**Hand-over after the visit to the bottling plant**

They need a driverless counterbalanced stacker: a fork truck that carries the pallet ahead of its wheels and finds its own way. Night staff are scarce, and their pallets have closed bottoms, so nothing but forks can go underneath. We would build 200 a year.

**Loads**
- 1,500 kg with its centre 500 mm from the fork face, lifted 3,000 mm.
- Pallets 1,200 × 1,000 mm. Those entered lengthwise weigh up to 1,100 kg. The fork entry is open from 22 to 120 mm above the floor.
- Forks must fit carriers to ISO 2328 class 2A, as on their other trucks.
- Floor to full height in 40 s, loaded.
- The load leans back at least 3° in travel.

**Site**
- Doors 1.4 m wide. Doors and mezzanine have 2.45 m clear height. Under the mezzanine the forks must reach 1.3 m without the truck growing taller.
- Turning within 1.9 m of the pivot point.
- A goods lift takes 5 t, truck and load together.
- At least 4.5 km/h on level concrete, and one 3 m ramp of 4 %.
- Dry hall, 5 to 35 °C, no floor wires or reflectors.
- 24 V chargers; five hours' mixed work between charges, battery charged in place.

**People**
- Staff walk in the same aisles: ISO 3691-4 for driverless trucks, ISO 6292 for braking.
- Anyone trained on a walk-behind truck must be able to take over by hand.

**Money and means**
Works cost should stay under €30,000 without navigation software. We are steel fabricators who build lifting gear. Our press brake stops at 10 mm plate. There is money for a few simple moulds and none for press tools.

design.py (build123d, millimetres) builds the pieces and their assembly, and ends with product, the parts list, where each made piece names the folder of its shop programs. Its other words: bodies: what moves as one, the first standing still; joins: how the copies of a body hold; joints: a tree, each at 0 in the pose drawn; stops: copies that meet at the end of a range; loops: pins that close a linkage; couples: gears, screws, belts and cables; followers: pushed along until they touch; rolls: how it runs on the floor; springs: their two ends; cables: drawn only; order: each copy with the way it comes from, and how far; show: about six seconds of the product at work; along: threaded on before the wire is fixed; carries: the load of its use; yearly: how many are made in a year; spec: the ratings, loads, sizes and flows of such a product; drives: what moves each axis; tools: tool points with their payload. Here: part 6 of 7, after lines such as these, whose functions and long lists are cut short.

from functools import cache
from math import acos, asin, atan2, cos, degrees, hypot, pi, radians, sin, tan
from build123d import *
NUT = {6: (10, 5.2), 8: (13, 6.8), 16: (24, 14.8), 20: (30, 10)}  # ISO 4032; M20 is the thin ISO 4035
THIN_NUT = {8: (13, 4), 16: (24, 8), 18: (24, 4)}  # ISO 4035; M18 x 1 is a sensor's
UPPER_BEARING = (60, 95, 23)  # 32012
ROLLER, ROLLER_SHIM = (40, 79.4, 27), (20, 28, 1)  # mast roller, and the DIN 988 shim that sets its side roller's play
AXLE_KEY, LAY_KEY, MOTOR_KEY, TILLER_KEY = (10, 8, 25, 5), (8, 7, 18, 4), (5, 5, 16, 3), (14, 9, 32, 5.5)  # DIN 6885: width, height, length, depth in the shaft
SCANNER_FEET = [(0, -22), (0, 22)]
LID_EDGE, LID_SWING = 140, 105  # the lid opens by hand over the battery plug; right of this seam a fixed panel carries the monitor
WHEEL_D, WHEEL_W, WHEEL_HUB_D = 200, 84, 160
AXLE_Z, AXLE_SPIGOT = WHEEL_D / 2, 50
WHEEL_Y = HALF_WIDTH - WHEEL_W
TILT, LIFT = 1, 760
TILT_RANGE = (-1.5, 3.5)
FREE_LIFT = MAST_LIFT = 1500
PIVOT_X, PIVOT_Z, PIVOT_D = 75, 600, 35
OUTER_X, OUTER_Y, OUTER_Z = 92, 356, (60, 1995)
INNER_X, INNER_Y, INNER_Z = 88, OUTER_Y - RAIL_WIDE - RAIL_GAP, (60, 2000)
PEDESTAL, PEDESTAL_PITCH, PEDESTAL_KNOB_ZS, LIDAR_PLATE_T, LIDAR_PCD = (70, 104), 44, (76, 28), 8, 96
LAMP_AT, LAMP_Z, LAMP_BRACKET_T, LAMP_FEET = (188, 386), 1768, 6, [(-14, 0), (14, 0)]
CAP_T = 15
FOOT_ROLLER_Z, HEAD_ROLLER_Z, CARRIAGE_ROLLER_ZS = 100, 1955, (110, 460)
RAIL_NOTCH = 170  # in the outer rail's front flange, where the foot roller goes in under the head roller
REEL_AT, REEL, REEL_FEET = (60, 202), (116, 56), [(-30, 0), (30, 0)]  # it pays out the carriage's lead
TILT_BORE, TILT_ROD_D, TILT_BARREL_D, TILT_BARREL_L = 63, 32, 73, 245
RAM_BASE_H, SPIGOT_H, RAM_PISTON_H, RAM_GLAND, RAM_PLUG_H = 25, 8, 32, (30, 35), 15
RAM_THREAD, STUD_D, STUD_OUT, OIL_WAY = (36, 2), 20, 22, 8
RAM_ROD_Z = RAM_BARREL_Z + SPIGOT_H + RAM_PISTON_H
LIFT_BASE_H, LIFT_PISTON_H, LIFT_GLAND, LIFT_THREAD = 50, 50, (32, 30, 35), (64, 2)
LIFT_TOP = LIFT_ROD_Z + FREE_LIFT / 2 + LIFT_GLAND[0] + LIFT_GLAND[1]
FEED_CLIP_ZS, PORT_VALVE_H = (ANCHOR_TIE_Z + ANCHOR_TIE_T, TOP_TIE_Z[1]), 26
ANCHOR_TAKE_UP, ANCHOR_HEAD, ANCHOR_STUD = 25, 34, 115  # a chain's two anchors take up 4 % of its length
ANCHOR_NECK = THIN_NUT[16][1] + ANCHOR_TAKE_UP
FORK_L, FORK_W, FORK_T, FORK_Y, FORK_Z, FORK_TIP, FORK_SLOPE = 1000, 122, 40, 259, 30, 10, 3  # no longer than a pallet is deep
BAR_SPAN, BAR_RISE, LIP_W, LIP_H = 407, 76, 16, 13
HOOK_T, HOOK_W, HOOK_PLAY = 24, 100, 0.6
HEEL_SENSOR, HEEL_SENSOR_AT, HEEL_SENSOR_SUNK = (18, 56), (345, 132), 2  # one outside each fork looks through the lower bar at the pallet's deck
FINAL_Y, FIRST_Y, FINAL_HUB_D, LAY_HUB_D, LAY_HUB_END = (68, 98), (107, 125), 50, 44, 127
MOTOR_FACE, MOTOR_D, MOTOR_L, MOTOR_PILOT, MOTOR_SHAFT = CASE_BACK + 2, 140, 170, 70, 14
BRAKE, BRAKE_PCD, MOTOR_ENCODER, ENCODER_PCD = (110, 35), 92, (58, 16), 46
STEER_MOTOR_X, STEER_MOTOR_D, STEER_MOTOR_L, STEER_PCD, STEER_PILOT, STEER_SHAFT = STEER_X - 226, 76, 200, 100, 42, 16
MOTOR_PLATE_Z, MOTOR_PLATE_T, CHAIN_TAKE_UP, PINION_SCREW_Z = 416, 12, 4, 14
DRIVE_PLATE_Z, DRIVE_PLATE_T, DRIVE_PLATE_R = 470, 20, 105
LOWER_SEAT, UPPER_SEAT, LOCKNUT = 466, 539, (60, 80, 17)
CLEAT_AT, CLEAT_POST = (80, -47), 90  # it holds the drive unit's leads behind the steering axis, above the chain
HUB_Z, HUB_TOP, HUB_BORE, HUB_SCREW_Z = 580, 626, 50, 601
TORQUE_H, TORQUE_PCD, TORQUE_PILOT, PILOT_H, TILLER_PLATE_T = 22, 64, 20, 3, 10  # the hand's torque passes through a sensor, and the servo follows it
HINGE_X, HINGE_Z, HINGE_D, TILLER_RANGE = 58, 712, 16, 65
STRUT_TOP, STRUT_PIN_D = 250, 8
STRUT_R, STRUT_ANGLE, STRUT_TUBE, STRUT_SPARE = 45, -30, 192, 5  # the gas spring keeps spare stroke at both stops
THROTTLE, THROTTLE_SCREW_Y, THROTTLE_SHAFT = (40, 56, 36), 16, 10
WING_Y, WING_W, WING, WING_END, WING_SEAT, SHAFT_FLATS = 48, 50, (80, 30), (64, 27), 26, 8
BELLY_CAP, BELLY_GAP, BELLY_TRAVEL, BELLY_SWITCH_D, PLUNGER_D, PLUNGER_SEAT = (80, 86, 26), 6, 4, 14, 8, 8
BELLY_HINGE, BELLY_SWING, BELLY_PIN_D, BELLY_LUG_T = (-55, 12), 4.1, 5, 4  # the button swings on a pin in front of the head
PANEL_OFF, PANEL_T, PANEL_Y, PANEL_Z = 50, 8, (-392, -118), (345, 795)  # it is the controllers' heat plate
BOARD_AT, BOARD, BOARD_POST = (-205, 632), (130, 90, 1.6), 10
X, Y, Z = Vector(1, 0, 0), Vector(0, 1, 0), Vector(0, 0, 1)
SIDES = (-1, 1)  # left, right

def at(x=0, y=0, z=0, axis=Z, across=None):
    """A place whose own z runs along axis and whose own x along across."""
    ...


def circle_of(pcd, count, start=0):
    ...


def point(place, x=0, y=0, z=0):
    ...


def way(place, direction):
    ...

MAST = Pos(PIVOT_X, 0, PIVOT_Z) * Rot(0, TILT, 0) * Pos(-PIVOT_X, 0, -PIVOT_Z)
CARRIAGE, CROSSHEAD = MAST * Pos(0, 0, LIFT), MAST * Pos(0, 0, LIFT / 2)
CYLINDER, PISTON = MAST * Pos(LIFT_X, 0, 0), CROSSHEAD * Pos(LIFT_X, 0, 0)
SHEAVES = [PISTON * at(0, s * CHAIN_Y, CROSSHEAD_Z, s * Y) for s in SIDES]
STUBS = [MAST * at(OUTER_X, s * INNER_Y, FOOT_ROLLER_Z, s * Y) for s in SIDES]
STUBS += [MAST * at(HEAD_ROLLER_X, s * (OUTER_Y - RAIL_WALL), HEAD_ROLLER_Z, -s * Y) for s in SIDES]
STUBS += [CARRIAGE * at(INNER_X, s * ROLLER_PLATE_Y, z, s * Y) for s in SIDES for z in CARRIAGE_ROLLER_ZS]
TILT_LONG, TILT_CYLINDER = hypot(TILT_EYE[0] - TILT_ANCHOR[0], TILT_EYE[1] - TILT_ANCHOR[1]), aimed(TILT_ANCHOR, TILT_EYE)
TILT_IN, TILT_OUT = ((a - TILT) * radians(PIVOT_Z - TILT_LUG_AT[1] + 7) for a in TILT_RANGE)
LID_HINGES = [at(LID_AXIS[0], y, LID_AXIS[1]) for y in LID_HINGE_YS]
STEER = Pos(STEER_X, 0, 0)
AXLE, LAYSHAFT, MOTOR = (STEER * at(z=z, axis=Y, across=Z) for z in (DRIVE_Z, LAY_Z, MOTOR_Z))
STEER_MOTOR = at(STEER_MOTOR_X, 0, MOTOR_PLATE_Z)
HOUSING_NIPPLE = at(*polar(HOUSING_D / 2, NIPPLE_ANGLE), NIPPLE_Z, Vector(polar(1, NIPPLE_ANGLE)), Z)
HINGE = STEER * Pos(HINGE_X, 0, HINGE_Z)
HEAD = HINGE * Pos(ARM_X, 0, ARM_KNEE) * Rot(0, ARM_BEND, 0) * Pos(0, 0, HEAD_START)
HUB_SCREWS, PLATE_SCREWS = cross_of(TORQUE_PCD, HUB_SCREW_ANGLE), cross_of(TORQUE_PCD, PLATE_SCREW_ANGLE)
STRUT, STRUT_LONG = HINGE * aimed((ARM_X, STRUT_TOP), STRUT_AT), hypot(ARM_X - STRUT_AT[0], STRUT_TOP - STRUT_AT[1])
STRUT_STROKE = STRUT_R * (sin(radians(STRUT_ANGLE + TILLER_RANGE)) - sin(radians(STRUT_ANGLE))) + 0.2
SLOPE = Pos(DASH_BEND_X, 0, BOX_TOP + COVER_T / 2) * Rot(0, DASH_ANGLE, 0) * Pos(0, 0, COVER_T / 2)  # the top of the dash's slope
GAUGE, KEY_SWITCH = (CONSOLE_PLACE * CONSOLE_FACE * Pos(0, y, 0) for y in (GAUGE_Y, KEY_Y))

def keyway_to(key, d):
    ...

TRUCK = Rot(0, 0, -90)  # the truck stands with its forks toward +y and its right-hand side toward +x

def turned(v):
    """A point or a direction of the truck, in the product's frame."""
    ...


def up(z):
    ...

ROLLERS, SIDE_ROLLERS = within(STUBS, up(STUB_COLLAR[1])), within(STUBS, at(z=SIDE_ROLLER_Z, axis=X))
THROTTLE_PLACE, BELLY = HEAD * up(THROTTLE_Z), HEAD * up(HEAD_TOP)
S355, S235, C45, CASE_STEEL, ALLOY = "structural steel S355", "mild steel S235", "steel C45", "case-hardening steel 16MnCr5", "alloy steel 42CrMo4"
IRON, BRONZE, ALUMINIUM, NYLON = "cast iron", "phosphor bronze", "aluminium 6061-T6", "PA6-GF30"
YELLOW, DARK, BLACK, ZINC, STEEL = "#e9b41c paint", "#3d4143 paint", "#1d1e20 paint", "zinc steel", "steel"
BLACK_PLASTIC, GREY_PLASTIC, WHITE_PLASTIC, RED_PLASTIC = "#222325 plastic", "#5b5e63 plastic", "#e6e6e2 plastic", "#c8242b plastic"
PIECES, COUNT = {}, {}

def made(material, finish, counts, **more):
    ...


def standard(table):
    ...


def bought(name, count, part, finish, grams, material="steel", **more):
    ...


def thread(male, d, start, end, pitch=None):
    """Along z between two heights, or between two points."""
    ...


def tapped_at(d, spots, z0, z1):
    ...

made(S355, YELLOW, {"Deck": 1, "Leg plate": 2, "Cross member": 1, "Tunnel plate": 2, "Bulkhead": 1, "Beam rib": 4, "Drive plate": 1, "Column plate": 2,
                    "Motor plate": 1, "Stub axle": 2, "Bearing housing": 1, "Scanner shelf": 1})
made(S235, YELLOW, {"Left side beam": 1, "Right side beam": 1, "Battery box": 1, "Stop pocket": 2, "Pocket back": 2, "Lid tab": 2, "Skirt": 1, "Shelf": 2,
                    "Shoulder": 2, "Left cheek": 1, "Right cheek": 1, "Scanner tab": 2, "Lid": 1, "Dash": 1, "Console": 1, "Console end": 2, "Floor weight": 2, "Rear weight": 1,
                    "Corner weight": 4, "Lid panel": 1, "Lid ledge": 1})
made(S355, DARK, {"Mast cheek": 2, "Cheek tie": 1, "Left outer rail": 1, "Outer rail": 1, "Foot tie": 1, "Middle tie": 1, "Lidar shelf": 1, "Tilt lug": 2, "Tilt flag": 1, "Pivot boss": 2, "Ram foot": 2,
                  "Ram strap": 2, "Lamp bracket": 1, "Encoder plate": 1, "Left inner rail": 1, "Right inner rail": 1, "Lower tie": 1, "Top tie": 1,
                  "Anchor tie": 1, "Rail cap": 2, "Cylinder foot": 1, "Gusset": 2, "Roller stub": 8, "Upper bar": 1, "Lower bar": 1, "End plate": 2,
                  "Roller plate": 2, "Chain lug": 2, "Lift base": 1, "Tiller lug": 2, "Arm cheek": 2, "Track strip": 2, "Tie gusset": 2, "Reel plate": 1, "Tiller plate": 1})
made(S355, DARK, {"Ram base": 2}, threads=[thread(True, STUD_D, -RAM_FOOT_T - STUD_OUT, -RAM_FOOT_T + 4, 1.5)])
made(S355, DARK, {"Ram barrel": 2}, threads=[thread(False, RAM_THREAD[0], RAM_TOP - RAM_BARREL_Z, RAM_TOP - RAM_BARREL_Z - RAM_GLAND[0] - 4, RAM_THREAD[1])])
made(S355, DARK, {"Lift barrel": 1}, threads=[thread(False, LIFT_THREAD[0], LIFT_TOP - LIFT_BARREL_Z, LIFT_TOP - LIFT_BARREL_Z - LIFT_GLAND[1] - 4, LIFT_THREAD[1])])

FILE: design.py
made(IRON, DARK, {"Ram gland": 2}, threads=[thread(True, RAM_THREAD[0], -RAM_GLAND[0], -4, RAM_THREAD[1])])
made(IRON, DARK, {"Lift gland": 1}, threads=[thread(True, LIFT_THREAD[0], -LIFT_GLAND[1], -4, LIFT_THREAD[1])])
made(C45, "chrome", {"Ram rod": 2}, threads=[thread(False, STUD_D, z, z + s * 26, 2) for z, s in ((0, 1), (INNER_Z[1] - RAM_PLUG_H - RAM_ROD_Z, -1))])
made(IRON, "cast iron", {"Ram guide": 2}, threads=[thread(True, STUD_D, 4, 22, 2)])
made(C45, ZINC, {"Ram plug": 2}, threads=[thread(True, STUD_D, -22, -4, 2), thread(True, STUD_D, RAM_PLUG_H + CAP_T - 4, RAM_PLUG_H + CAP_T + STUD_OUT, 1.5)])
made(S355, BLACK, {"Spindle": 1}, threads=[thread(True, LOCKNUT[0], UPPER_SEAT + UPPER_BEARING[2] - 2, HUB_Z, 2)])
made(S355, BLACK, {"Yoke": 1, "Case cover": 1, "Wheel hub": 2, "Drive hub": 1})
made(S235, BLACK, {"Scanner plate": 1, "Scanner bracket": 1, "Chain guard": 2, "Belly bracket": 1})
made("aluminium 5052-H32", BLACK, {"Panel": 1})
made(S235, DARK, {"Tiller arm": 1})
made(S235, ZINC, {"Sprocket spacer": 1, "Wheel spacer": 2, "Lay spacer": 1})
made(S355, ZINC, {"Tiller hub": 1})
made(C45, ZINC, {"Wheel washer": 2, "Sheave washer": 2, "Axle washer": 1, "Steering sprocket": 1})
made(ALLOY, ZINC, {"Lug pin": 1, "Anchor pin": 1})
made(C45, "chrome", {"Lift rod": 1})
made(C45, "blackened steel", {"Sheave": 2, "Pivot pin": 2})
made(ALLOY, "blackened steel", {"Crosshead": 1, "Wheel shaft": 1})
made(ALLOY, BLACK, {"Fork": 2, "Upper hook": 2, "Lower hook": 2})
made(CASE_STEEL, STEEL, {"Final gear": 1, "First gear": 1, "Layshaft": 1, "Motor pinion": 1})
made(IRON, BLACK, {"Gear case": 1})
made(IRON, "cast iron", {"Lift piston": 1})
made(BRONZE, "bronze", {"Pivot bush": 2, "Hinge bush": 2})
made("stainless steel 304", "stainless steel", {"Cable duct": 1})
made(ALUMINIUM, DARK, {"Lidar pedestal": 1, "Lidar plate": 1, "Hub cap": 2})
made(ALUMINIUM, YELLOW, {"Lid knob": 1})
made("aluminium 5052-H32", "aluminium", {"Type plate": 1})
made(NYLON, "#303235 plastic", {"Head shell": 2})
made("ABS", "#303235 plastic", {"Left dome": 1, "Right dome": 1})
made("ABS", "#f08a24 plastic", {"Throttle wing": 2})
made("ABS", "#d5304a plastic", {"Belly button": 1})
made("ABS", GREY_PLASTIC, {"Deck tray": 2})
made("spring steel", STEEL, {"Belly spring": 2})
made("rubber NBR", "black rubber", {"Case gasket": 1})
made("FR4", "green", {"Interface board": 1})

standard({
    "Floor weight bolt": (8, "ISO4017 M16x35"), "Rear weight bolt": (4, "ISO4017 M16x45"), "Battery screw": (4, "ISO4762 M8x16"), "Knob screw": (1, "ISO4762 M8x16"),
    "Cover screw": (5, "ISO7380 M8x12"), "Tray screw": (4, "ISO7380 M4x8"), "Scanner plate bolt": (6, "ISO4017 M10x16"),
    "Bracket screw": (2, "ISO4762 M5x8"), "Wheel screw": (2, "ISO10642 M10x25"), "Pivot screw": (6, "ISO4762 M6x20"), "Lift base screw": (1, "ISO4762 M12x35"),
    "Rod screw": (1, "ISO4762 M16x50"), "Sheave screw": (2, "ISO10642 M8x20"), "Anchor locknut": (4, "ISO4032 M16"), "Anchor nut": (4, "ISO4032 M16"),
    "Case screw": (10, "ISO4762 M6x30"), "Case dowel": (2, "ISO2338 6x24"), "Axle screw": (1, "ISO10642 M10x25"),
    "Wheel bolt": (5, "ISO4017 M10x25"), "Lay bearing inner": (2, "BEARING 6205"), "Lay bearing outer": (2, "BEARING 6205"), "Motor screw": (4, "ISO4762 M8x25"),
    "Brake screw": (3, "ISO4762 M6x40"), "Encoder screw": (2, "ISO4762 M3x16"), "Yoke screw": (4, "ISO4762 M12x30"), "Sprocket screw": (4, "ISO4762 M8x30"),
    "Gearbox screw": (4, "ISO4762 M6x20"), "Hub screw": (1, "ISO4026 M8x10"), "Hinge pin": (1, "ISO2338 16x50"),
    "Stop pin": (1, "ISO2338 12x50"), "Upper strut pin": (1, "ISO2338 8x40"), "Lower strut pin": (1, "ISO2338 8x30"), "Dome screw": (4, "ISO4762 M5x12"),
    "Head bolt": (1, "ISO4762 M6x55"), "Head nut": (1, "ISO7040 M6"), "Grip screw": (2, "TAPPING 4.2x13"),
    "Throttle screw": (2, "ISO4762 M4x10"), "Wing screw": (2, "ISO4762 M4x10"), "Pump screw": (2, "ISO4762 M10x30"),
    "Panel screw": (4, "ISO7380 M8x16"), "Gear screw": (14, "ISO4762 M5x10"), "Rail screw": (2, "ISO7380 M5x6"), "Board screw": (4, "ISO4762 M3x6"),
    "Computer screw": (8, "ISO4762 M5x12"), "Radio screw": (2, "ISO4762 M4x8"), "Pedestal screw": (4, "ISO7380 M8x25"), "Lidar plate screw": (4, "ISO10642 M6x20"),
    "Lidar screw": (4, "ISO4762 M4x16"), "Lamp screw": (2, "ISO4762 M4x12"), "Scanner screw": (2, "ISO4762 M4x10"), "Sensor screw": (4, "ISO4762 M5x10"),
    "Stage switch bolt": (2, "ISO4017 M8x20"), "Carriage stop": (2, "ISO4762 M12x20"), "Clip screw": (2, "ISO4762 M6x20"), "Pinion screw": (1, "ISO4026 M5x6"),
    "Steering stop": (2, "ISO4762 M8x12"), "Stop screw": (1, "ISO4762 M8x16"), "Stop nut": (1, "ISO7040 M8"),
    "Crosshead screw": (1, "ISO4762 M12x80"), "Guard screw": (4, "ISO7380 M6x16"), "End plate screw": (4, "ISO7380 M8x12"), "Ledge screw": (8, "ISO7380 M8x10"),
    "Front scanner screw": (2, "ISO7380 M4x16"), "Yoke dowel": (2, "ISO2338 10x30"), "Cleat screw": (1, "ISO7380 M8x16"), "Torque sensor screw": (4, "ISO4762 M8x25"),
    "Tiller plate screw": (4, "ISO4762 M8x20"), "Belly screw": (2, "ISO4762 M4x35"), "Belly pin": (1, "ISO2338 5x60"),
    "Gland O-ring": (2, "ORING 33x2.5"), "Plug O-ring": (2, "ORING 17x2.5"), "Piston O-ring": (1, "ORING 21x2.5"), "Motor O-ring": (1, "ORING 66x2.5"),
    "Lid hinge screw": (4, "ISO7380 M5x10"), "Leaf screw": (4, "ISO7380 M6x20"), "Leaf nut": (4, "ISO7040 M6"), "Anchor top nut": (4, "ISO4035 M16"),
    "Camera screw": (2, "ISO4762 M5x12"), "Reel screw": (2, "ISO7380 M6x20")})

for inner, outer, count, part, grams in (
        ("Wheel bearing inner", "Wheel bearing outer", 4, "ball bearing 6209-2RS 45 x 85 x 19", 420),
        ("Roller inner", "Roller outer", 8, "mast roller bearing 40 x 79.4 x 27, full complement, C0 70 kN", 730),
        ("Sheave bearing inner", "Sheave bearing outer", 2, "double-row ball bearing 3206-2RS 30 x 62 x 23.8", 290),
        ("Axle bearing cone", "Axle bearing cup", 2, "taper roller bearing 32008 40 x 68 x 19", 270),
        ("Lower cone", "Lower cup", 1, "taper roller bearing 32013 65 x 100 x 23", 630),
        ("Upper cone", "Upper cup", 1, "taper roller bearing 32012 60 x 95 x 23", 590)):
    bought(inner, count, part, STEEL, round(0.4 * grams))
    bought(outer, count, part, STEEL, round(0.6 * grams))
for name, count, part, grams in (
        ("Sealing cap", 1, "end cap seal 28 x 4", 5),
        ("Axle seal", 1, "shaft seal 50 x 68 x 8", 20), ("Lower seal", 1, "shaft seal 80 x 100 x 10", 40), ("Upper seal", 1, "shaft seal 80 x 95 x 8", 25),
        ("Ram wiper", 2, "wiper seal 28 x 36 x 5", 3), ("Lift seal", 1, "rod seal 45 x 55 x 8", 7),
        ("Lift wiper", 1, "wiper seal 45 x 55 x 6", 6), ("Grommet", 3, "cable grommet 7 x 12 for a 5 mm wall", 1),
        ("Lead grommet", 2, "cable grommet 13 x 19 for a 20 mm wall", 4), ("Column grommet", 6, "cable grommet 33 x 36 for a 20 mm wall", 6),
        ("Dash grommet", 1, "cable grommet 16 x 20 for a 4 mm wall", 2), ("Arm grommet", 1, "cable grommet 22 x 25 for a 3 mm wall", 1),
        ("Signal liner", 1, "grommet strip for a 20 mm wall", 35), ("Deck liner", 1, "grommet strip for a 10 mm wall", 9), ("Hose grommet", 1, "split grommet block for four hoses", 130)):
    bought(name, count, part, "black rubber", grams, "rubber NBR")
for name, grams in (("Side roller holder", 80), ("Side roller", 33)):
    bought(name, 8, "side-thrust needle roller bearing 24 x 12 in its holder 30 x 24, C0 14 kN", STEEL, grams)
bought("Ram seal", 2, "polyurethane rod seal 28 x 34 x 5, 40 MPa", "black rubber", 3, "TPU")
bought("Piston seal", 1, "polyurethane piston seal 50 x 60 x 8 with back-up ring, 40 MPa", "black rubber", 8, "TPU")
bought("Guide band", 1, "split piston guide band 57 x 60 x 15", WHITE_PLASTIC, 6, "POM", flexible=True)
bought("Breather", 1, "sintered breather M5", "brass", 2, "brass", threads=[thread(True, 5, 0, -4)])
bought("Grease nipple", 3, "grease nipple DIN 71412 A M6", ZINC, 3, threads=[thread(True, 6, 0, -5.5)])
for name, count, form, (wide, high, long, _) in (("Axle key", 2, "B", AXLE_KEY), ("Lay key", 1, "A", LAY_KEY), ("Tiller key", 1, "A", TILLER_KEY)):
    bought(name, count, f"parallel key DIN 6885 {form} {wide} x {high} x {long}", STEEL, round(wide * high * long * 0.0073))
for name in ("Ram foot nut", "Ram head nut"):
    bought(name, 2, "thin nut ISO 4035, M20 x 1.5", ZINC, 35, threads=[thread(False, STUD_D, 0, NUT[STUD_D][1], 1.5)])
for name, part in (("Bleed cap", "hydraulic bleed cap M20 x 1.5"), ("Feed elbow", "hydraulic swivel elbow M20 x 1.5 with hose-burst valve, shutting at 16 l/min")):
    bought(name, 1, part, "blackened steel", 70, threads=[thread(False, STUD_D, 0, STUD_OUT - NUT[STUD_D][1], 1.5)])
bought("Burst valve", 2, "hose-burst valve with swivel nut M20 x 1.5, shutting at 16 l/min", ZINC, 55, threads=[thread(False, STUD_D, 0, STUD_OUT - NUT[STUD_D][1], 1.5)])
bought("Port valve", 1, "hose-burst valve M14 x 1.5, shutting at 16 l/min", ZINC, 55, threads=[thread(True, 14, 0, -10, 1.5), thread(False, 14, PORT_VALVE_H, PORT_VALVE_H - 12, 1.5)])
bought("Pipe clip", 2, "pipe clip for a 10 mm pipe", BLACK_PLASTIC, 9, "PA6")
bought("Oil plug", 3, "taper plug DIN 906 M12 x 1.5", ZINC, 9, threads=[thread(True, 12, 0, -12, 1.5)])
bought("Case plug", 2, "taper plug DIN 906 M8 x 1", ZINC, 3, threads=[thread(True, 8, 0, -8, 1)])
bought("Roller shim", 8, "shim washer DIN 988 20 x 28 x 1", STEEL, 2)
bought("Axle shim", 1, "shim washer DIN 988 22 x 32 x 0.5", STEEL, 2)
bought("Port union", 1, "hydraulic union M14 x 1.5 with its sealing ring", ZINC, 45, threads=[thread(True, 14, 0, -10, 1.5)])
bought("Locknut", 1, "self-locking nut GUK 12, M60 x 2", STEEL, 240, threads=[thread(False, LOCKNUT[0], 0, LOCKNUT[2], 2)])
bought("Circlip", 2, "circlip DIN 471 25 x 1.2", "blackened steel", 2, "spring steel", flexible=True)
bought("Load tyre", 2, "press-on polyurethane tyre 200 x 84", "#9aa392 rubber", 900, "TPU")
bought("Load tyre band", 2, "press-on polyurethane tyre 200 x 84", BLACK, 1360)
bought("Drive tyre", 1, "press-on polyurethane tyre 250 x 80, 1750 kg", "#6b4a35 rubber", 1400, "TPU")
bought("Drive tyre band", 1, "press-on polyurethane tyre 250 x 80, 1750 kg", BLACK, 1610)
bought("Tip stop", 2, "levelling foot 50, M12", ZINC, 480, threads=[thread(True, 12, 0, 20)])
bought("Chain anchor", 4, "leaf chain anchor bolt M16 x 115 for BL444, drilled for a split pin", "blackened steel", 260, threads=[thread(True, 16, ANCHOR_NECK - ANCHOR_STUD, ANCHOR_NECK)])
bought("Split pin", 4, "split pin ISO 1234 4 x 25", ZINC, 3, set=True)
for name, grams in (("Lid hinge base", 100), ("Lid hinge leaf", 95)):
    bought(name, 2, "one-way torque hinge 9 N m, free when opening, with a stop at 105 degrees", "stainless steel", grams)
bought("Fork latch", 2, "fork latch plunger M12", "blackened steel", 80, threads=[thread(True, 12, 0, 2 - HOOK_T)])
bought("Wire post", 1, "spring anchor post M6", ZINC, 10, threads=[thread(True, 6, 0, -12)])
bought("Steering chain", 1, "roller chain 08B-1, 72 links", STEEL, 630)
bought("Steering pinion", 1, "sprocket 08B-1, 13 teeth, bore 16 with keyway", STEEL, 160,
       threads=[thread(False, 5, *[(r, 0, PINION_SCREW_Z) for r in (17, keyway_to(MOTOR_KEY, STEER_SHAFT))])])
TILT_UNIT = "hydraulic cylinder 63/32 x 43, double-acting, 21 MPa"
bought("Tilt barrel", 1, TILT_UNIT, BLACK, 5200)
bought("Tilt rod", 1, TILT_UNIT, "chrome", 2100)
MOTOR_UNIT = "AC traction motor 24 V 1.5 kW 3000 rpm with flange and shaft seal"
bought("Drive motor stator", 1, MOTOR_UNIT, BLACK, 10500, threads=tapped_at(6, circle_of(BRAKE_PCD, 3), -MOTOR_L, 14 - MOTOR_L))
bought("Drive motor rotor", 1, MOTOR_UNIT, STEEL, 4500)
# The brake gives 4.3 kN at the tyre, 10 % of the laden weight, as ISO 6292 asks. Stopping forks-first with the rated load,
# the tyre passes 4.4 kN at a friction of 0.6, so that it keeps rolling and steering.
BRAKE_UNIT = "spring-applied brake 24 V 25 W 20 N m"
bought("Brake magnet", 1, BRAKE_UNIT, BLACK, 1900, threads=tapped_at(3, circle_of(ENCODER_PCD, 2, 90), BRAKE[1], BRAKE[1] - 8))
bought("Brake disc", 1, BRAKE_UNIT, STEEL, 200)
bought("Motor encoder", 1, "incremental safety encoder 58, 5 V, two channels, PL d", "aluminium", 110, "aluminium")
STEER_UNIT = "servo gearmotor 24 V 240 W 2200 rpm with 50:1 planetary gearbox and absolute encoder"
bought("Steering gearbox", 1, STEER_UNIT, BLACK, 1800)
bought("Steering adapter", 1, STEER_UNIT, "aluminium", 170, "aluminium")
bought("Steering servo", 1, STEER_UNIT, BLACK, 2000)
bought("Steering shaft", 1, STEER_UNIT, STEEL, 130)
bought("Steering sensor", 1, "Hall gear-tooth sensor M12 x 1, 24 V, PNP, for a gap up to 1.5 mm", ZINC, 40, "brass", threads=[thread(True, 12, 0, -DRIVE_PLATE_T, 1)])
bought("Cleat post", 1, "hexagon spacer M8 x 90", ZINC, 95, threads=[thread(True, 8, 0, -14), thread(False, 8, CLEAT_POST, CLEAT_POST - 20)])
bought("Lead cleat", 1, "cable cleat for five leads", BLACK_PLASTIC, 30, "PA6")
bought("Torque sensor", 1, "flange torque sensor 80 x 22, 24 V, 100 N m, safe to 400 N m", "stainless steel", 650, threads=tapped_at(8, PLATE_SCREWS, TORQUE_H, TORQUE_H - 13))
bought("Stop buffer", 1, "polyurethane sleeve 12 x 18 x 39, 92 Shore A", "black rubber", 7, "TPU")
bought("Belly spacer", 2, "spacer sleeve 4.3 x 8 x 20", ZINC, 6)
bought("Head button", 6, "push button switch 16 mm, 24 V", BLACK_PLASTIC, 8, "PA6")
bought("Gas spring tube", 1, "gas spring 18/8, stroke 60, 400 N", BLACK, 130)
bought("Gas spring rod", 1, "gas spring 18/8, stroke 60, 400 N", "chrome", 50)
bought("Throttle case", 1, "throttle sensor 24 V, 0.5 to 4.5 V out, with centring spring", BLACK_PLASTIC, 60, "PA6",
       threads=[thread(False, 4, *[(x * (THROTTLE[0] / 2 - deep), y * THROTTLE_SCREW_Y, 0) for deep in (0, 11)]) for x in SIDES for y in SIDES])
bought("Throttle shaft", 1, "throttle sensor 24 V, 0.5 to 4.5 V out, with centring spring", STEEL, 85, threads=[thread(False, 4, s * (WING_Y + WING_SEAT), s * (WING_Y + WING_SEAT - 10)) for s in SIDES])
bought("Belly switch", 1, "plunger switch 24 V with return spring", BLACK_PLASTIC, 5, "PA6")
bought("Belly plunger", 1, "plunger switch 24 V with return spring", STEEL, 9)
bought("Tiller switch", 2, "inductive sensor M8, 24 V", ZINC, 8, "brass", threads=[thread(True, 8, 0, 20, 1)])
bought("Switch nut", 2, "thin nut M8 x 1, ISO 8675", ZINC, 3, "brass", threads=[thread(False, 8, 0, THIN_NUT[8][1], 1)])
# Proportional valves meter lifting and lowering; the tilt section has a 2 l/min flow regulator, which gives 1.5 degrees a second, and holding valves.
PUMP_UNIT = "hydraulic power unit 24 V 2.2 kW, 7.5 l/min, relief at 17 MPa, with 6 l tank, proportional valves and hand lowering valve"
bought("Pump manifold", 1, PUMP_UNIT, "aluminium", 5500, "aluminium")
bought("Pump motor", 1, PUMP_UNIT, BLACK, 9500)
bought("Oil tank", 1, PUMP_UNIT, WHITE_PLASTIC, 4700, "HDPE")
bought("Battery", 1, "valve-regulated lead-acid traction battery 24 V 300 Ah with lifting eyes", BLACK, 280000)
for name in ("Battery plug", "Battery socket"):
    bought(name, 1, "battery connector pair 24 V 350 A", GREY_PLASTIC, 300, "PC")
bought("Charge socket", 1, "charging connector 24 V 80 A with its fuse and pilot contacts", WHITE_PLASTIC, 260, "PC")
bought("Contactor", 2, "contactor 24 V 250 A, 400 A for 1 minute, with mirror contact", BLACK_PLASTIC, 750, "PA6-GF30 V0")
bought("Main fuse", 1, "slow fuse 250 A in its holder", BLACK_PLASTIC, 160, "PA6-GF30 V0")
bought("DIN rail", 1, "DIN rail 35 x 7.5", ZINC, 60)
bought("Safety relay", 1, "programmable safety relay 24 V, PL e, twelve two-channel inputs, speed and position monitor, field selection, CAN, with rail clip", RED_PLASTIC, 480, "PA6 V0")
bought("Key relay", 1, "off-delay relay 24 V 16 A with under-voltage cut-off and rail clip", WHITE_PLASTIC, 120, "PA6 V0")
bought("Circuit breaker", 3, "circuit breaker 24 V with rail clip", WHITE_PLASTIC, 110, "PA6 V0")
bought("Steering driver", 1, "servo driver 24 V 30 A", BLACK, 380, "aluminium")
bought("Traction controller", 1, "AC traction controller 24 V 200 A", BLACK_PLASTIC, 1300, "aluminium")
bought("Panel post", 4, "hexagon spacer M8 x 50", ZINC, 50, threads=[thread(True, 8, 0, -14), thread(False, 8, PANEL_OFF, PANEL_OFF - 20)])
bought("Board post", 4, "hexagon spacer M3 x 10", "brass", 2, "brass", threads=[thread(True, 3, 0, -6), thread(False, 3, BOARD_POST, BOARD_POST - 7.5)])
bought("Computer", 1, "fanless vehicle computer 24 V 45 W with inertial unit and ignition input", "aluminium", 2600, "aluminium")
bought("Converter", 1, "isolated DC converter 24 V 150 W", "aluminium", 700, "aluminium")
bought("Horn", 1, "horn 24 V on its stem", ZINC, 320, threads=[thread(True, 8, 0, -14)])
bought("Stop button", 3, "emergency stop button 22 mm, two channels", RED_PLASTIC, 50, "PA6", threads=[thread(True, 22, 0, -16, 1.5)])
bought("Key switch", 1, "key switch 22 mm", BLACK_PLASTIC, 45, "PA6", threads=[thread(True, 22, 0, -16, 1.5)])
bought("Mode switch", 1, "key selector switch 22 mm, two channels", BLACK_PLASTIC, 35, "PA6", threads=[thread(True, 22, 0, -16, 1.5)])
bought("Reset button", 2, "push button switch 22 mm, 24 V", "stainless steel", 30, "PA6", threads=[thread(True, 22, 0, -16, 1.5)])
bought("Panel nut", 7, "ring nut M22 x 1.5", BLACK_PLASTIC, 3, "PA6", threads=[thread(False, 22, 0, 6, 1.5)])
bought("Battery gauge", 1, "battery gauge 52 mm, 24 V", GREY_PLASTIC, 60, "ABS", threads=[thread(True, 52, 0, -14, 1.5)])
bought("Gauge nut", 1, "ring nut M52 x 1.5", BLACK_PLASTIC, 5, "PA6", threads=[thread(False, 52, 0, 6, 1.5)])
bought("Radio", 1, "wireless client 24 V 6 W with two aerials", GREY_PLASTIC, 420, "aluminium")
bought("Monitor", 1, "monitor 15 inch 24 V 12 W on its stand", BLACK_PLASTIC, 3400, "ABS")
bought("Keyboard", 1, "USB keyboard", "#c9ccd8 plastic", 600, "ABS")
LIDAR_UNIT = "lidar 32 channels, 360 degrees, 24 V 15 W"
bought("Lidar", 1, LIDAR_UNIT, "#e4e6ea paint", 1400, "aluminium", threads=tapped_at(4, circle_of(LIDAR_PCD, 4), 0, 9))
bought("Lidar window", 1, LIDAR_UNIT, "#16336e plastic", 100, "PC")
bought("Lamp base", 1, "signal lamp 24 V 3 W", WHITE_PLASTIC, 70, "ABS", threads=tapped_at(4, LAMP_FEET, 0, 9))
bought("Lamp lens", 1, "signal lamp 24 V 3 W", "#f0322a plastic", 80, "PC")
SCANNER_UNIT = "safety laser scanner 24 V 4 W, PL d, two switched outputs, eight field sets"
bought("Scanner", 2, SCANNER_UNIT, "#cfc59a paint", 190, "aluminium", threads=tapped_at(4, SCANNER_FEET, 0, 9))
bought("Scanner hood", 2, SCANNER_UNIT, BLACK_PLASTIC, 60, "PC")
bought("Height encoder", 1, "draw-wire safety encoder 3.5 m, 24 V, two channels, PL d", BLACK, 800, "aluminium")
bought("Tilt sensor", 1, "inductive distance sensor M18 in its holder, range 10 mm, 24 V, 0 to 10 V out", ZINC, 110, "brass")
bought("Stage switch", 1, "magnetic switch 18 mm on its flange, 24 V, three wires", DARK, 50, "PA6")
bought("Stage magnet", 1, "threaded magnet M10 x 12 with thread lock", ZINC, 7, threads=[thread(True, 10, 0, -12)])
bought("Pedestal knob", 1, "star knob 36 with M8 stud", BLACK_PLASTIC, 35, "PA6", threads=[thread(True, 8, 0, -14)])
bought("Short knob", 1, "star knob 36 with M8 stud, low", BLACK_PLASTIC, 25, "PA6", threads=[thread(True, 8, 0, -14)])
bought("Lidar plug", 1, "circular connector pair 20 mm in an adhesive clip", "aluminium", 60, "aluminium")
bought("Pallet camera", 1, "3D time-of-flight camera 24 V 8 W, Ethernet, with two sensor inputs", BLACK, 220, "aluminium")
bought("Heel sensor", 2, "photoelectric sensor M18 x 1, 24 V, background suppression, set to 80 mm", ZINC, 50, "brass", threads=[thread(True, HEEL_SENSOR[0], 0, HEEL_SENSOR[1], 1)])
bought("Heel sensor nut", 2, "thin nut M18 x 1", ZINC, 8, "brass", threads=[thread(False, HEEL_SENSOR[0], 0, THIN_NUT[18][1], 1)])
bought("Cable reel", 1, "spring cable reel for 3.5 m of 6 mm lead, with an eight-way slip ring for 24 V and Ethernet", BLACK, 1300, "aluminium", threads=tapped_at(6, REEL_FEET, 0, 14))
bought("Lead grip", 1, "cord grip for a 6 mm lead on an M6 stud", ZINC, 25, threads=[thread(True, 6, 0, -12)])


def every(*names):
    """The copies of these pieces; the name of a copy or a group stands for itself."""
    return [c for n in names for c in ([f"{n}-{k + 1}" for k in range(COUNT[n])] if n in COUNT else [n])]


def some(name, *numbers):
    return [f"{name}-{k}" for k in numbers]


def joined(kind, one, *others):
    """Joins each copy of one to its like in each of the others; the shorter list is shared out."""
    pairs = []
    for other in others:
        a, b = (x if isinstance(x, list) else every(x) for x in (one, other))
        n = max(len(a), len(b))
        pairs += [[a[k * len(a) // n], b[k * len(b) // n], kind] for k in range(n)]
    return pairs


# ---------------------------------------------------------------- joins; welds are MIG fillets unless a groove is named, the duct's are TIG tacks
# Screws and sensors on the wheels, mast, drive unit and tiller are set in thread locker, and plugs in sealant; the joins leave that out
BEAMS, CHEEKS, INNER_RAILS = (every(f"Left {n}", f"Right {n}") for n in ("side beam", "cheek", "inner rail"))
OUTER_RAILS = every("Left outer rail", "Outer rail")
ROLLERS_ON = {"inner mast": (1, 2), "outer mast": (3, 4), "carriage": (5, 6, 7, 8)}
FOOT_STUBS, HEAD_STUBS, CARRIAGE_STUBS = (some("Roller stub", *numbers) for numbers in ROLLERS_ON.values())
JOINS = [
    *joined("weld", "Deck", "Leg plate", "Cross member", "Tunnel plate", "Bulkhead", BEAMS, "Battery box", "Mast cheek", "Cheek tie"),
    *joined("weld", "Leg plate", "Cross member", "Bulkhead", "Stub axle", some("Beam rib", 1, 2), some("Beam rib", 3, 4)),
    *joined("weld", BEAMS, some("Beam rib", 1, 2), some("Beam rib", 3, 4)),
    *joined("weld", "Tunnel plate", "Cross member", "Bulkhead"),
    *joined("weld", "Bulkhead", "Skirt", "Shelf", "Drive plate", "Column plate", "Motor plate"),
    *joined("weld", "Battery box", "Bulkhead", "Stop pocket", "Lid tab", CHEEKS),
    *joined("weld", "Stop pocket", "Pocket back"),
    *joined("weld", "Skirt", "Shelf", "Shoulder", "Scanner tab"),
    *joined("weld", "Shoulder", CHEEKS),
    *joined("weld", "Column plate", "Drive plate"),
    *joined("weld", "Bearing housing", "Drive plate", "Column plate"),  # groove welds to the column plates; its seats are bored afterwards
    *joined("weld", some("Corner weight", 1, 2), "Shelf", some("Corner weight", 3, 4)),
    *joined("weld", "Cross member", "Scanner shelf"),
    *joined("weld", "Mast cheek", "Cheek tie"),
    *joined("weld", OUTER_RAILS, "Foot tie", "Middle tie", "Lidar shelf", "Pivot boss", "Ram foot", "Ram strap", HEAD_STUBS),
    *joined("weld", "Outer rail", "Lamp bracket", "Cable duct"),
    *joined("weld", "Left outer rail", "Tilt flag"),
    *joined("weld", "Foot tie", "Tilt lug", "Encoder plate", "Reel plate"),
    *joined("weld", INNER_RAILS, "Lower tie", "Top tie", "Anchor tie", "Tie gusset", "Rail cap", FOOT_STUBS),
    *joined("weld", INNER_RAILS, "Track strip"),  # full-penetration K welds from end to end, ground flush on the track
    *joined("weld", "Anchor tie", "Tie gusset"),
    *joined("weld", "Lower tie", "Cylinder foot", "Gusset"),
    *joined("weld", "Cylinder foot", "Gusset"),
    *joined("weld", "Ram barrel", "Ram base"),
    *joined("weld", "Lift barrel", "Lift base"),
    *joined("weld", "Upper bar", "End plate", "Roller plate"),
    *joined("weld", "Lower bar", "End plate", "Roller plate", "Chain lug"),
    *joined("weld", "Roller plate", CARRIAGE_STUBS),
    *joined("weld", "Fork", "Upper hook", "Lower hook"),  # full-penetration K welds, ground flush where the lip lies
    *joined("weld", "Console", "Dash", "Console end"),
    *joined("weld", "Dash", "Lid ledge"),
    *joined("weld", "Yoke", "Spindle"),
    *joined("weld", "Tiller plate", "Tiller lug"),
    *joined("weld", "Tiller arm", "Arm cheek"),
    *joined("press", "Wheel hub", "Load tyre band", "Wheel bearing outer", "Hub cap"),
    *joined("press", "Pivot boss", "Pivot bush"),
    *joined("press", "Roller stub", "Roller inner", "Side roller holder"),
    *joined("press", "Ram gland", "Ram wiper"),
    *joined("press", "Lift gland", "Lift wiper"),
    *joined("press", "Sheave", "Sheave bearing outer"),
    *joined("press", "Gear case", "Axle seal", "Sealing cap", "Axle bearing cup", "Case dowel", "Yoke dowel"),
    *joined("press", "Layshaft", "Lay bearing inner"),  # the second against an anvil through the case's back
    *joined("press", "Wheel shaft", "Axle bearing cone"),
    *joined("press", "Drive hub", "Drive tyre band"),
    *joined("press", "Drive motor rotor", "Motor pinion"),
    *joined("press", "Bearing housing", "Lower seal", "Lower cup", "Upper cup", "Upper seal"),
    *joined("press", "Spindle", "Lower cone", "Upper cone"),
    *joined("press", "Tiller lug", "Hinge bush", "Lower strut pin"),
    *joined("press", "Arm cheek", "Hinge pin", "Stop pin"),
    *joined("press", "Tiller arm", "Upper strut pin"),
    *joined("press", "Stop pin", "Stop buffer"),
    *joined("press", "Belly bracket", "Belly pin"),
    *joined("snap", "Circlip", every("Lug pin", "Anchor pin")),
    *joined("clamp", "DIN rail", "Safety relay", "Circuit breaker", "Key relay"),
    *joined("glue", "Left cheek", "Type plate"),
    *joined("glue", "Outer rail", "Lidar plug"),
    *joined("rests", "Monitor", "Lid panel"),
    *joined("rests", "Keyboard", "Monitor", "Deck tray-2"),
]

# ---------------------------------------------------------------- bodies and joints
def roller_sets(body):
    return [copy for name in ("Roller stub", "Roller inner", "Roller shim", "Side roller holder") for copy in some(name, *ROLLERS_ON[body])]


def anchor_sets(*numbers):
    return [copy for name in ("Chain anchor", "Anchor top nut", "Anchor nut", "Anchor locknut", "Split pin") for copy in some(name, *numbers)]


BODIES = {
    "frame": every("Deck"),
    "lid": every("Lid", "Lid knob", "Knob screw", "Lid hinge leaf", "Leaf screw", "Leaf nut"),
    "left wheel": every("Wheel hub-1", "Load tyre-1", "Load tyre band-1", "Hub cap-1", *some("Wheel bearing outer", 1, 2)),
    "right wheel": every("Wheel hub-2", "Load tyre-2", "Load tyre band-2", "Hub cap-2", *some("Wheel bearing outer", 3, 4)),
    "outer mast": every(*OUTER_RAILS, "Foot tie", "Middle tie", "Lidar shelf", "Tilt lug", "Tilt flag", "Pivot boss", "Pivot bush", "Ram foot", "Ram strap", "Lamp bracket", "Cable duct",
                        "Encoder plate", "Lug pin", "Circlip-1", "Ram base", "Ram barrel", "Ram gland", "Gland O-ring", "Ram seal", "Ram wiper", "Ram foot nut", "Burst valve", "Lidar pedestal",
                        "Pedestal screw", "Lidar plate", "Lidar plate screw", "Lidar", "Lidar window", "Lidar screw", "Lamp base", "Lamp lens", "Lamp screw",
                        "Height encoder", *some("Sensor screw", 1, 2), "Stage switch", "Stage switch bolt", "Pedestal knob", "Short knob", "Lidar plug", "Reel plate", "Cable reel", "Reel screw",
                        *roller_sets("outer mast")),
    "tilt barrel": every("Tilt barrel"),
    "tilt rod": every("Tilt rod"),
    "inner mast": every(*INNER_RAILS, "Lower tie", "Top tie", "Anchor tie", "Rail cap", "Cylinder foot", "Gusset", "Carriage stop", *roller_sets("inner mast"),
                        "Track strip", "Tie gusset", "Stage magnet", "Port valve", "Breather", "Plug O-ring", "Pipe clip", "Clip screw",
                        "Ram rod", "Ram guide", "Ram plug", "Ram head nut", "Bleed cap", "Feed elbow", "Lift base", "Lift base screw", "Port union", "Lift barrel",
                        "Lift gland", "Lift seal", "Lift wiper", *anchor_sets(1, 2)),
    "crosshead": every("Lift rod", "Lift piston", "Piston seal", "Guide band", "Piston O-ring", "Rod screw", "Crosshead", "Crosshead screw", "Chain guard", "Guard screw",
                       "Sheave bearing inner", "Sheave washer", "Sheave screw"),
    "left sheave": every("Sheave-1", "Sheave bearing outer-1"),
    "right sheave": every("Sheave-2", "Sheave bearing outer-2"),
    "carriage": every("Upper bar", "Lower bar", "End plate", "Roller plate", "Chain lug", "Fork", "Upper hook", "Lower hook", "Fork latch", "Wire post", "End plate screw",
                      "Pallet camera", "Camera screw", "Heel sensor", "Heel sensor nut", "Lead grip", *roller_sets("carriage"), *anchor_sets(3, 4)),
    **{f"roller {k + 1}": [copy] for k, copy in enumerate(every("Roller outer"))},
    **{f"side roller {k + 1}": [copy] for k, copy in enumerate(every("Side roller"))},
    "drive unit": every("Gear case", "Case cover", "Case screw", "Case dowel", "Case gasket", "Motor O-ring", "Oil plug", "Case plug", "Axle seal", "Sealing cap", "Axle bearing cup", "Lay bearing outer", "Drive motor stator", "Motor screw",
                        "Brake magnet", "Brake screw", "Motor encoder", "Encoder screw", "Yoke", "Yoke screw", "Spindle", "Sprocket spacer", "Steering sprocket", "Sprocket screw",
                        "Stop screw", "Stop nut", "Tiller switch", "Switch nut", "Lower cone", "Upper cone", "Locknut", "Tiller key", "Tiller hub", "Hub screw", "Tiller lug", "Hinge bush", "Lower strut pin", "Left dome", "Right dome", "Dome screw",
                        "Yoke dowel", "Torque sensor", "Torque sensor screw", "Tiller plate", "Tiller plate screw"),
    "drive wheel": every("Wheel shaft", "Axle bearing cone", "Axle key", "Final gear", "Axle shim", "Axle washer", "Axle screw", "Drive hub", "Drive tyre", "Drive tyre band", "Wheel bolt"),
    "layshaft": every("Layshaft", "Lay bearing inner", "Lay key", "First gear", "Lay spacer"),
    "drive rotor": every("Drive motor rotor", "Motor pinion", "Brake disc"),
    "steering shaft": every("Steering shaft", "Steering pinion", "Pinion screw"),
    "tiller": every("Tiller arm", "Arm grommet", "Arm cheek", "Hinge pin", "Stop pin", "Upper strut pin", "Head shell", "Head bolt", "Head nut", "Grip screw", "Throttle screw",
                    "Throttle case", "Belly switch", "Belly spring", "Stop buffer", "Head button", "Belly spacer", "Belly bracket", "Belly screw", "Belly pin"),
    "gas spring tube": every("Gas spring tube"),
    "gas spring rod": every("Gas spring rod"),
    "throttle": every("Throttle shaft", "Throttle wing", "Wing screw"),
    "belly button": every("Belly button"),
    "belly plunger": every("Belly plunger"),
}


def joint(name, kind, on_body, moves, place, axis=Z, **more):
    return {"name": name, "type": kind, "on": on_body, "moves": moves, "at": point(TRUCK * place), "axis": way(TRUCK * place, axis), **more}


JOINTS = [
    joint("left wheel", "hinge", "frame", "left wheel", at(0, -WHEEL_Y - WHEEL_W / 2, AXLE_Z), Y),
    joint("right wheel", "hinge", "frame", "right wheel", at(0, WHEEL_Y + WHEEL_W / 2, AXLE_Z), Y),
    joint("steering", "hinge", "frame", "drive unit", STEER * up(UPPER_SEAT), range=[-90, 90]),
    joint("steering motor", "hinge", "frame", "steering shaft", STEER_MOTOR),
    joint("drive", "hinge", "drive unit", "drive wheel", AXLE),
    joint("layshaft", "hinge", "drive unit", "layshaft", LAYSHAFT * up(FINAL_Y[1])),
    joint("drive rotor", "hinge", "drive unit", "drive rotor", MOTOR),
    joint("tiller", "hinge", "drive unit", "tiller", HINGE, Y, range=[0, TILLER_RANGE], holds_by=["Gas spring tube-1", "Gas spring rod-1"]),
    joint("gas spring swing", "hinge", "tiller", "gas spring tube", STRUT, X, range=[-6, 6]),
    joint("gas spring", "slide", "gas spring tube", "gas spring rod", STRUT * up(STRUT_TUBE), range=[-STRUT_STROKE - STRUT_SPARE, STRUT_SPARE]),
    joint("throttle", "hinge", "tiller", "throttle", THROTTLE_PLACE, Y, range=[-25, 25], holds_by=["Throttle case-1", "Throttle shaft-1"]),
    joint("belly button", "hinge", "tiller", "belly button", BELLY * Pos(BELLY_HINGE[0], 0, BELLY_HINGE[1]), Y, range=[0, BELLY_SWING], holds_by=["Belly spring-1", "Belly button-1"]),
    joint("belly plunger", "slide", "tiller", "belly plunger", BELLY, range=[-BELLY_TRAVEL, 0]),
    joint("tilt", "hinge", "frame", "outer mast", at(PIVOT_X, 0, PIVOT_Z), Y, range=[a - TILT for a in TILT_RANGE]),
    joint("tilt swing", "hinge", "frame", "tilt barrel", TILT_CYLINDER, X, range=[-2, 2]),
    joint("tilt stroke", "slide", "tilt barrel", "tilt rod", TILT_CYLINDER * up(TILT_BARREL_L), range=[TILT_IN, TILT_OUT]),
    joint("mast lift", "slide", "outer mast", "inner mast", MAST * Pos(OUTER_X, 0, FOOT_ROLLER_Z), range=[0, MAST_LIFT]),
    joint("fork lift", "slide", "inner mast", "carriage", CARRIAGE * Pos(INNER_X, 0, CARRIAGE_ROLLER_ZS[1]), range=[-LIFT, FREE_LIFT - LIFT]),
    joint("lift stroke", "slide", "inner mast", "crosshead", CYLINDER * up(LIFT_TOP), range=[-LIFT / 2, (FREE_LIFT - LIFT) / 2]),
    *[joint(f"roller {k}", "hinge", body, f"roller {k}", ROLLERS[k - 1] * up(ROLLER[2] / 2)) for body, numbers in ROLLERS_ON.items() for k in numbers],
    *[joint(f"side roller {k}", "hinge", body, f"side roller {k}", SIDE_ROLLERS[k - 1]) for body, numbers in ROLLERS_ON.items() for k in numbers],
    joint("left sheave", "hinge", "crosshead", "left sheave", SHEAVES[0], -Z),
    joint("right sheave", "hinge", "crosshead", "right sheave", SHEAVES[1]),
    joint("lid", "hinge", "frame", "lid", LID_HINGES[0], -Y, range=[0, LID_SWING], holds_by=["Lid hinge base-1", "Lid hinge leaf-1"]),
]

# ---------------------------------------------------------------- order of assembly
MAST_UP, MAST_BACK = Vector(way(MAST, Z)), Vector(way(MAST, X))
HEAD_UP, HEAD_BACK, SLOPE_UP, CONSOLE_UP = Vector(way(HEAD, Z)), Vector(way(HEAD, X)), Vector(way(SLOPE, Z)), Vector(way(GAUGE, Z))


def put(names, direction=None, travel=100, path=None, **more):
    step = {"put": every(*([names] if isinstance(names, str) else names)), **more}
    if path:
        step["path"] = [turned(move) for move in path]
    elif direction:
        step.update({"from": turned(direction), "travel": travel})
    return [step]

def in_turn(names, direction, travel=100):
    return [step for name in names for step in put(name, direction, travel)]


def each_side(names, travel=100, inward=False):
    """The first half of these copies comes from the left, the second from the right."""
    copies = every(*([names] if isinstance(names, str) else names))
    half, s = len(copies) // 2, -1 if inward else 1
    return put(copies[:half], -s * Y, travel) + put(copies[half:], s * Y, travel)


def group(name, *stages):
    return [{"group": name, "steps": [step for stage in stages for step in stage]}]


def load_wheel(k, out):
    rings = [[f"Wheel bearing inner-{n}", f"Wheel bearing outer-{n}"] for n in (2 * k - 1, 2 * k)]
    return [*group(f"wheel {k}", put(f"Wheel hub-{k}"), put([f"Load tyre-{k}", f"Load tyre band-{k}"], out), put(rings[0], -out, 40),
                   put(f"Wheel spacer-{k}", out), put(rings[1], out, 50)),
            *put(f"@wheel {k}", out, 120), *in_turn([f"Wheel washer-{k}", f"Wheel screw-{k}", f"Hub cap-{k}"], out, 50)]


def ram(k):
    return [*group(f"gland {k}", put(f"Ram gland-{k}"), put(f"Ram seal-{k}", MAST_UP, 30), put(f"Ram wiper-{k}", MAST_UP, 20), put(f"Gland O-ring-{k}", -MAST_UP, 40)),
            *group(f"plug {k}", put(f"Ram plug-{k}"), put(f"Plug O-ring-{k}", -MAST_UP, 30)),
            *group(f"plunger {k}", put(f"Ram rod-{k}"), put(f"Ram guide-{k}", -MAST_UP, 40), put(f"@plug {k}", MAST_UP, 40)),
            *group(f"ram {k}", put(f"Ram barrel-{k}"), put(f"Ram base-{k}", -MAST_UP, 30), put(f"@plunger {k}", MAST_UP, 1600), put(f"@gland {k}", MAST_UP, 160))]


def sheave(k, out):
    return group(f"sheave {k}", put(f"Sheave-{k}"), put([f"Sheave bearing inner-{k}", f"Sheave bearing outer-{k}"], out, 40))


def rollers(body):
    return [step for k in ROLLERS_ON[body]
            for step in in_turn([f"Roller shim-{k}", [f"Side roller holder-{k}", f"Side roller-{k}"], [f"Roller inner-{k}", f"Roller outer-{k}"]], Vector(way(STUBS[k - 1], Z)), 40)]


def anchors(*numbers):
    return [*[step for k in numbers for step in group(f"anchor {k}", put(f"Chain anchor-{k}"), put(f"Anchor top nut-{k}", -MAST_UP, 95)) + put(f"@anchor {k}", MAST_UP, 90)],
            *in_turn([some("Anchor nut", *numbers), some("Anchor locknut", *numbers)], -MAST_UP, 65), *put(some("Split pin", *numbers), -Y, 25)]


def fork(k, s):
    to_middle, lift = Y * (-s * FORK_Y), MAST_UP * (LIP_H + 1)
    welded = group(f"fork {k}", put(f"Fork-{k}"), put([f"Upper hook-{k}", f"Lower hook-{k}"], MAST_BACK))
    return welded + put(f"@fork {k}", path=[to_middle, lift, MAST_BACK * -120])


ORDER = [
    # frame
    *put("Deck"), *put("Leg plate", -Z, 200), *put("Cross member", -Z, 200), *put("Tunnel plate", -Z, 200), *put("Bulkhead", X), *each_side("Stub axle"),
    *put("Beam rib", -Z, 200), *put("Scanner shelf", -Z, 30), *each_side(BEAMS), *put("Mast cheek", Z), *put("Cheek tie", Z, 500),
    *group("box", put("Battery box"), each_side("Stop pocket", inward=True), each_side("Pocket back", inward=True), put("Lid tab", Z)), *put("@box", Z, 700),
    *put("Motor plate", X, 150), *put("Drive plate", X), *put("Bearing housing", -Z, 200), *put("Column plate", Z, 400),
    *group("skirt", put("Skirt"), put("Scanner tab", -X), put("Shelf", Z), put("Shoulder", Z), in_turn([some("Corner weight", 1, 2), some("Corner weight", 3, 4)], -Z, 260)),
    *put("@skirt", X, 500), *put(CHEEKS, Z, 600),
    *put("Type plate", -Y, 20), *put("Ledge screw", Z, 20), *put("Tip stop", -Z, 30),
    *put(["Lead grommet", "Signal liner", "Hose grommet"], -X, 30), *put("Deck liner", Z, 20), *each_side("Column grommet", 30),
    *load_wheel(1, -Y), *load_wheel(2, Y),
    *put("Floor weight", -Z, 200), *put("Floor weight bolt", Z, 50), *put("Rear weight", Z, 700), *put("Rear weight bolt", X, 60),
    *put(["Tilt barrel", "Tilt rod"], -X, 750), *put("Anchor pin", path=[-145 * Y, -120 * Z]), *put("Circlip-2", Y, 20),
    # machinery bay
    *group("steering motor", put(["Steering gearbox", "Steering adapter", "Steering servo", "Steering shaft"]), put("Steering pinion", Z, 40), put("Pinion screw", -X, 20)),
    *put("@steering motor", path=[[0, 0, -6], [200, 0, 0], [0, 0, -500]]), *put("Gearbox screw", -Z, 40),
    *put(["Pump manifold", "Pump motor", "Oil tank"], path=[[20, 0, 0], [0, 0, 700]]), *put("Pump screw", X, 40), *put("Horn", X, 200), *put("Panel post", X, 40),
    *group("switchgear", put("Panel"), in_turn(["DIN rail", "Rail screw"], X), in_turn(["Safety relay", *every("Circuit breaker"), "Key relay"], Z, 200),
           put(["Contactor", "Main fuse", "Steering driver", "Traction controller", "Charge socket"], X), put("Gear screw", X),
           put("Board post", X, 20), put("Interface board", X), put("Board screw", X, 20)),
    *put("@switchgear", X, 500), *put("Panel screw", X, 40),
    # drive unit
    *in_turn([["Lower cone", "Lower cup"], "Lower seal"], -Z, 50), *put("Upper cup", Z, 60), *put("Steering stop", -Z, 20),
    *put("Grease nipple-3", Vector(way(HOUSING_NIPPLE, Z)), 20), *in_turn(["Cleat post", "Lead cleat", "Cleat screw"], Z, 30),
    *group("cover", put("Case cover"), put("Oil plug", Y, 30)),
    *group("layshaft", put("Layshaft"), put(["Lay bearing inner-1", "Lay bearing outer-1"], -Y, 30), put("Lay key", Z, 20)),
    *group("drive wheel", put("Drive hub"), put(["Drive tyre", "Drive tyre band"], -Y)),
    *group("motor", put(["Drive motor stator", "Drive motor rotor"]), put("Motor pinion", Y, 40), put("Motor O-ring", Y, 80), put(["Brake magnet", "Brake disc"], -Y, 60), put("Brake screw", -Y, 60),
           put("Motor encoder", -Y, 30), put("Encoder screw", -Y, 30)),
    *group("yoke", put("Yoke"), put("Spindle", Z, 40)),
    *group("drive unit", put("Gear case"), put("Case dowel", Y, 30), put("Yoke dowel", Z, 30), put("Case plug", -Y, 20),
           in_turn([["Axle bearing cone-1", "Axle bearing cup-1"], "Axle seal", "Wheel shaft"], -Y, 150), put(["Axle bearing cone-2", "Axle bearing cup-2"], Y),
           put("Axle key-1", path=[[0, 0, 10], [0, 100, 0]]), put("Axle key-2", path=[[0, 0, -10], [0, 100, 0]]),
           in_turn(["@layshaft", "Final gear", "Axle shim", "Axle washer", "Axle screw", "First gear", "Lay spacer", ["Lay bearing inner-2", "Lay bearing outer-2"], "Case gasket", "@cover", "Case screw"], Y),
           put("Sealing cap", -Y, 20), put("@motor", -Y, 100), put("Motor screw", -Y, 40), put("@drive wheel", -Y, 200), put("Wheel bolt", -Y, 40), put("@yoke", Z, 40), put("Yoke screw", Z, 50),
           group("sprocket", put("Steering sprocket"), put("Stop screw", Z, 30), put("Stop nut", -Z, 20)), in_turn(["Sprocket spacer", "@sprocket", "Sprocket screw"], Z, 230)),
    *put("@drive unit", -Z, 650), *put("Upper cone", Z, 120), *put("Locknut", Z), *put("Steering chain", in_place="opened"), *put("Steering sensor", Z, 80),
    *put("Upper seal", Z, 80), *put("Tiller key", path=[7 * Y, 60 * Z]),
    *put("Tiller hub", Z, 60), *put("Hub screw", Y, 20), *in_turn(["Torque sensor", "Torque sensor screw"], Z, 40),
    *group("tiller foot", put("Tiller plate"), put("Tiller lug", Z), each_side("Hinge bush", 20), each_side("Tiller switch", 30),
           put("Switch nut-1", path=[7.8 * Y, 60 * (Z - X)]), put("Switch nut-2", path=[-7.8 * Y, -90 * X])), *in_turn(["@tiller foot", "Tiller plate screw"], Z, 40), *put("Stop buffer", -Y, 50),
    *group("head", put("Head shell-1"), in_turn([["Throttle case", "Throttle shaft"], ["Belly switch", "Belly plunger"], "Head button"], HEAD_BACK, 40),
           in_turn(["Belly spacer", "Belly bracket", "Belly screw"], -HEAD_BACK, 50)),
    *group("tiller", put("Tiller arm"), each_side("Arm cheek", 20), put("Arm grommet", -X, 20), put(["Gas spring tube", "Gas spring rod"], Vector(way(STRUT, Z)), STRUT_TOP), put("Upper strut pin", -Y, 50),
           put("@head", -HEAD_BACK, 60), put("Head shell-2", HEAD_BACK, 60), put(["Head bolt", "Grip screw-1"], -HEAD_BACK, 80),
           put(["Head nut", "Grip screw-2", "Throttle screw"], HEAD_BACK, 40), in_turn(["Belly spring", "Belly button"], HEAD_UP, 60), put("Belly pin", -Y, 70),
           each_side("Throttle wing", 40), each_side("Wing screw", 40)),
    *put("@tiller", Z, 120), *in_turn(["Hinge pin", "Stop pin", "Lower strut pin"], -Y, 70), *each_side(["Left dome", "Right dome"], 80), *each_side("Dome screw", 70),
    # mast
    *ram(1), *ram(2), *sheave(1, -Y), *sheave(2, Y),
    *group("lift gland", put("Lift gland"), put("Lift seal", MAST_UP, 30), put("Lift wiper", MAST_UP, 20)),
    *group("piston", put("Lift piston"), put("Piston seal", -MAST_UP, 20), put("Guide band", MAST_UP, 40), put("Piston O-ring", MAST_UP, 20), put("Lift rod", MAST_UP, 20), put("Rod screw", -MAST_UP, 90)),
    *group("lift cylinder", put("Lift barrel"), put("Lift base", -MAST_UP, 30), put("@piston", MAST_UP, 550), put("@lift gland", MAST_UP, 550)),
    *group("carriage", put(["Upper bar", "Lower bar"]), put("Roller plate", MAST_BACK), each_side("End plate"), put("Chain lug", MAST_BACK), each_side(CARRIAGE_STUBS, 40),
           rollers("carriage"), put("Wire post", Y, 30), put("Lead grip", -Y, 30), each_side("End plate screw", 20), anchors(3, 4),
           in_turn(["Heel sensor", "Heel sensor nut"], MAST_BACK, 50), in_turn(["Pallet camera", "Camera screw"], MAST_UP, 40)),
    *group("inner mast", put(INNER_RAILS), each_side("Track strip", 40), in_turn([["Lower tie", "Top tie", "Anchor tie"], "Tie gusset"], MAST_BACK, 150), put("Cylinder foot", MAST_UP), put("Gusset", -MAST_UP),
           put("Rail cap", MAST_UP), each_side(FOOT_STUBS, 40), rollers("inner mast"), anchors(1, 2), put("@lift cylinder", MAST_UP, 1850), put("Lift base screw", -MAST_UP),
           in_turn(["Port valve", "Port union"], Y, 30), put(["Breather", "Stage magnet"], MAST_BACK, 20), in_turn(["Pipe clip", "Clip screw"], MAST_UP, 30),
           group("crosshead", put("Crosshead"), each_side("Chain guard", 50), each_side("Guard screw", 50), each_side(["@sheave 1", "@sheave 2"], 50), each_side("Sheave washer", 20),
                 each_side("Sheave screw", 30)), in_turn(["@crosshead", "Crosshead screw"], MAST_UP), put("@carriage", -MAST_UP, 1300), put("Carriage stop", -MAST_BACK, 40)),
    *group("lidar", put("Lidar pedestal"), in_turn(["Lidar plate", "Lidar plate screw", ["Lidar", "Lidar window"]], MAST_UP, 40), put("Lidar screw", -MAST_UP, 30), put(["Pedestal knob", "Short knob"], -Y, 30)),
    *group("mast", put(OUTER_RAILS), put(["Foot tie", "Middle tie", "Lidar shelf", "Lamp bracket", "Cable duct"], MAST_BACK), put("Tilt lug", MAST_BACK), put(["Encoder plate", "Reel plate"], -MAST_UP),
           each_side(HEAD_STUBS, 40, inward=True),
           put("Tilt flag", -Y), each_side("Pivot boss"), each_side("Ram foot"), each_side("Ram strap"), each_side("Pivot bush", 50), put("Height encoder", MAST_UP), put(some("Sensor screw", 1, 2), MAST_UP),
           put(["@ram 1", "@ram 2"], MAST_UP, 1750), in_turn(["Ram foot nut", "Burst valve"], -MAST_UP, 40), put("Cable reel", MAST_UP), put("Reel screw", -MAST_UP, 30),
           rollers("outer mast"), put("@inner mast", path=[MAST_UP * (OUTER_Z[1] - RAIL_NOTCH + 45 - FOOT_ROLLER_Z), MAST_BACK * -250]), put("Ram head nut", MAST_UP, 40),
           put(["Bleed cap", "Feed elbow"], MAST_UP, 30), put("@lidar", MAST_UP), put("Pedestal screw", -MAST_UP, 40), put(["Lamp base", "Lamp lens"], MAST_BACK),
           put("Lamp screw", -MAST_UP, 30), put(["Stage switch", "Lidar plug"], MAST_BACK), put("Stage switch bolt", MAST_BACK, 40)),
    *put("@mast", -X, 400), *each_side("Pivot pin", 80), *each_side("Pivot screw", 30), *each_side(some("Grease nipple", 1, 2), 20), *put("Lug pin", -Y, 140), *put("Circlip-1", Y, 20),
    *put(["Scanner-2", "Scanner hood-2"], -X), *put("Front scanner screw", -Z, 20), *fork(1, -1), *fork(2, 1), *put("Fork latch", MAST_UP, 50), *put("Tilt sensor", Z, 40), *put(some("Sensor screw", 3, 4), Z, 40),
    # electrics and covers
    *each_side(some("Stop button", 1, 2), 80), *each_side("Reset button", 80), *each_side(some("Panel nut", 1, 6, 2, 7), 50, inward=True),
    *put("Grommet-1", -X, 20), *put("Battery", Z, 700), *put("Battery screw", Z, 30), *put(["Computer", "Converter", "Battery socket"], Z, 250), *put("Computer screw", Z, 80),
    *put("Battery plug", path=[-22 * X, 250 * Z]),
    *group("scanner", put("Scanner bracket"), put(["Scanner-1", "Scanner hood-1"], Z), put("Scanner screw", -Z, 20), put("Scanner plate", -X), put("Bracket screw", X, 60), put(some("Grommet", 2, 3), X, 20)),
    *put("@scanner", X), *put("Scanner plate bolt", X, 30),
    *group("console", put("Console"), each_side("Console end", 20)),
    *group("dash", put("Dash"), put("Lid ledge", -Z, 20), put("@console", SLOPE_UP, 60), put(["Battery gauge", "Key switch"], CONSOLE_UP, 50), put(["Gauge nut", "Panel nut-4"], -CONSOLE_UP, 90),
           put(["Stop button-3", "Mode switch"], SLOPE_UP, 60), put(["Panel nut-3", "Panel nut-5"], -SLOPE_UP, 50),
           put("Dash grommet", Z, 20), put(["Deck tray", "Radio"], Z), put(["Tray screw", "Radio screw"], Z, 50)),
    *group("lid", put("Lid"), put("Lid knob", Z), put("Knob screw", -Z, 30), *[put([f"Lid hinge base-{k}", f"Lid hinge leaf-{k}"], -Z, 30) for k in (1, 2)],
           put("Leaf screw", Z, 30), put("Leaf nut", -Z, 20)),
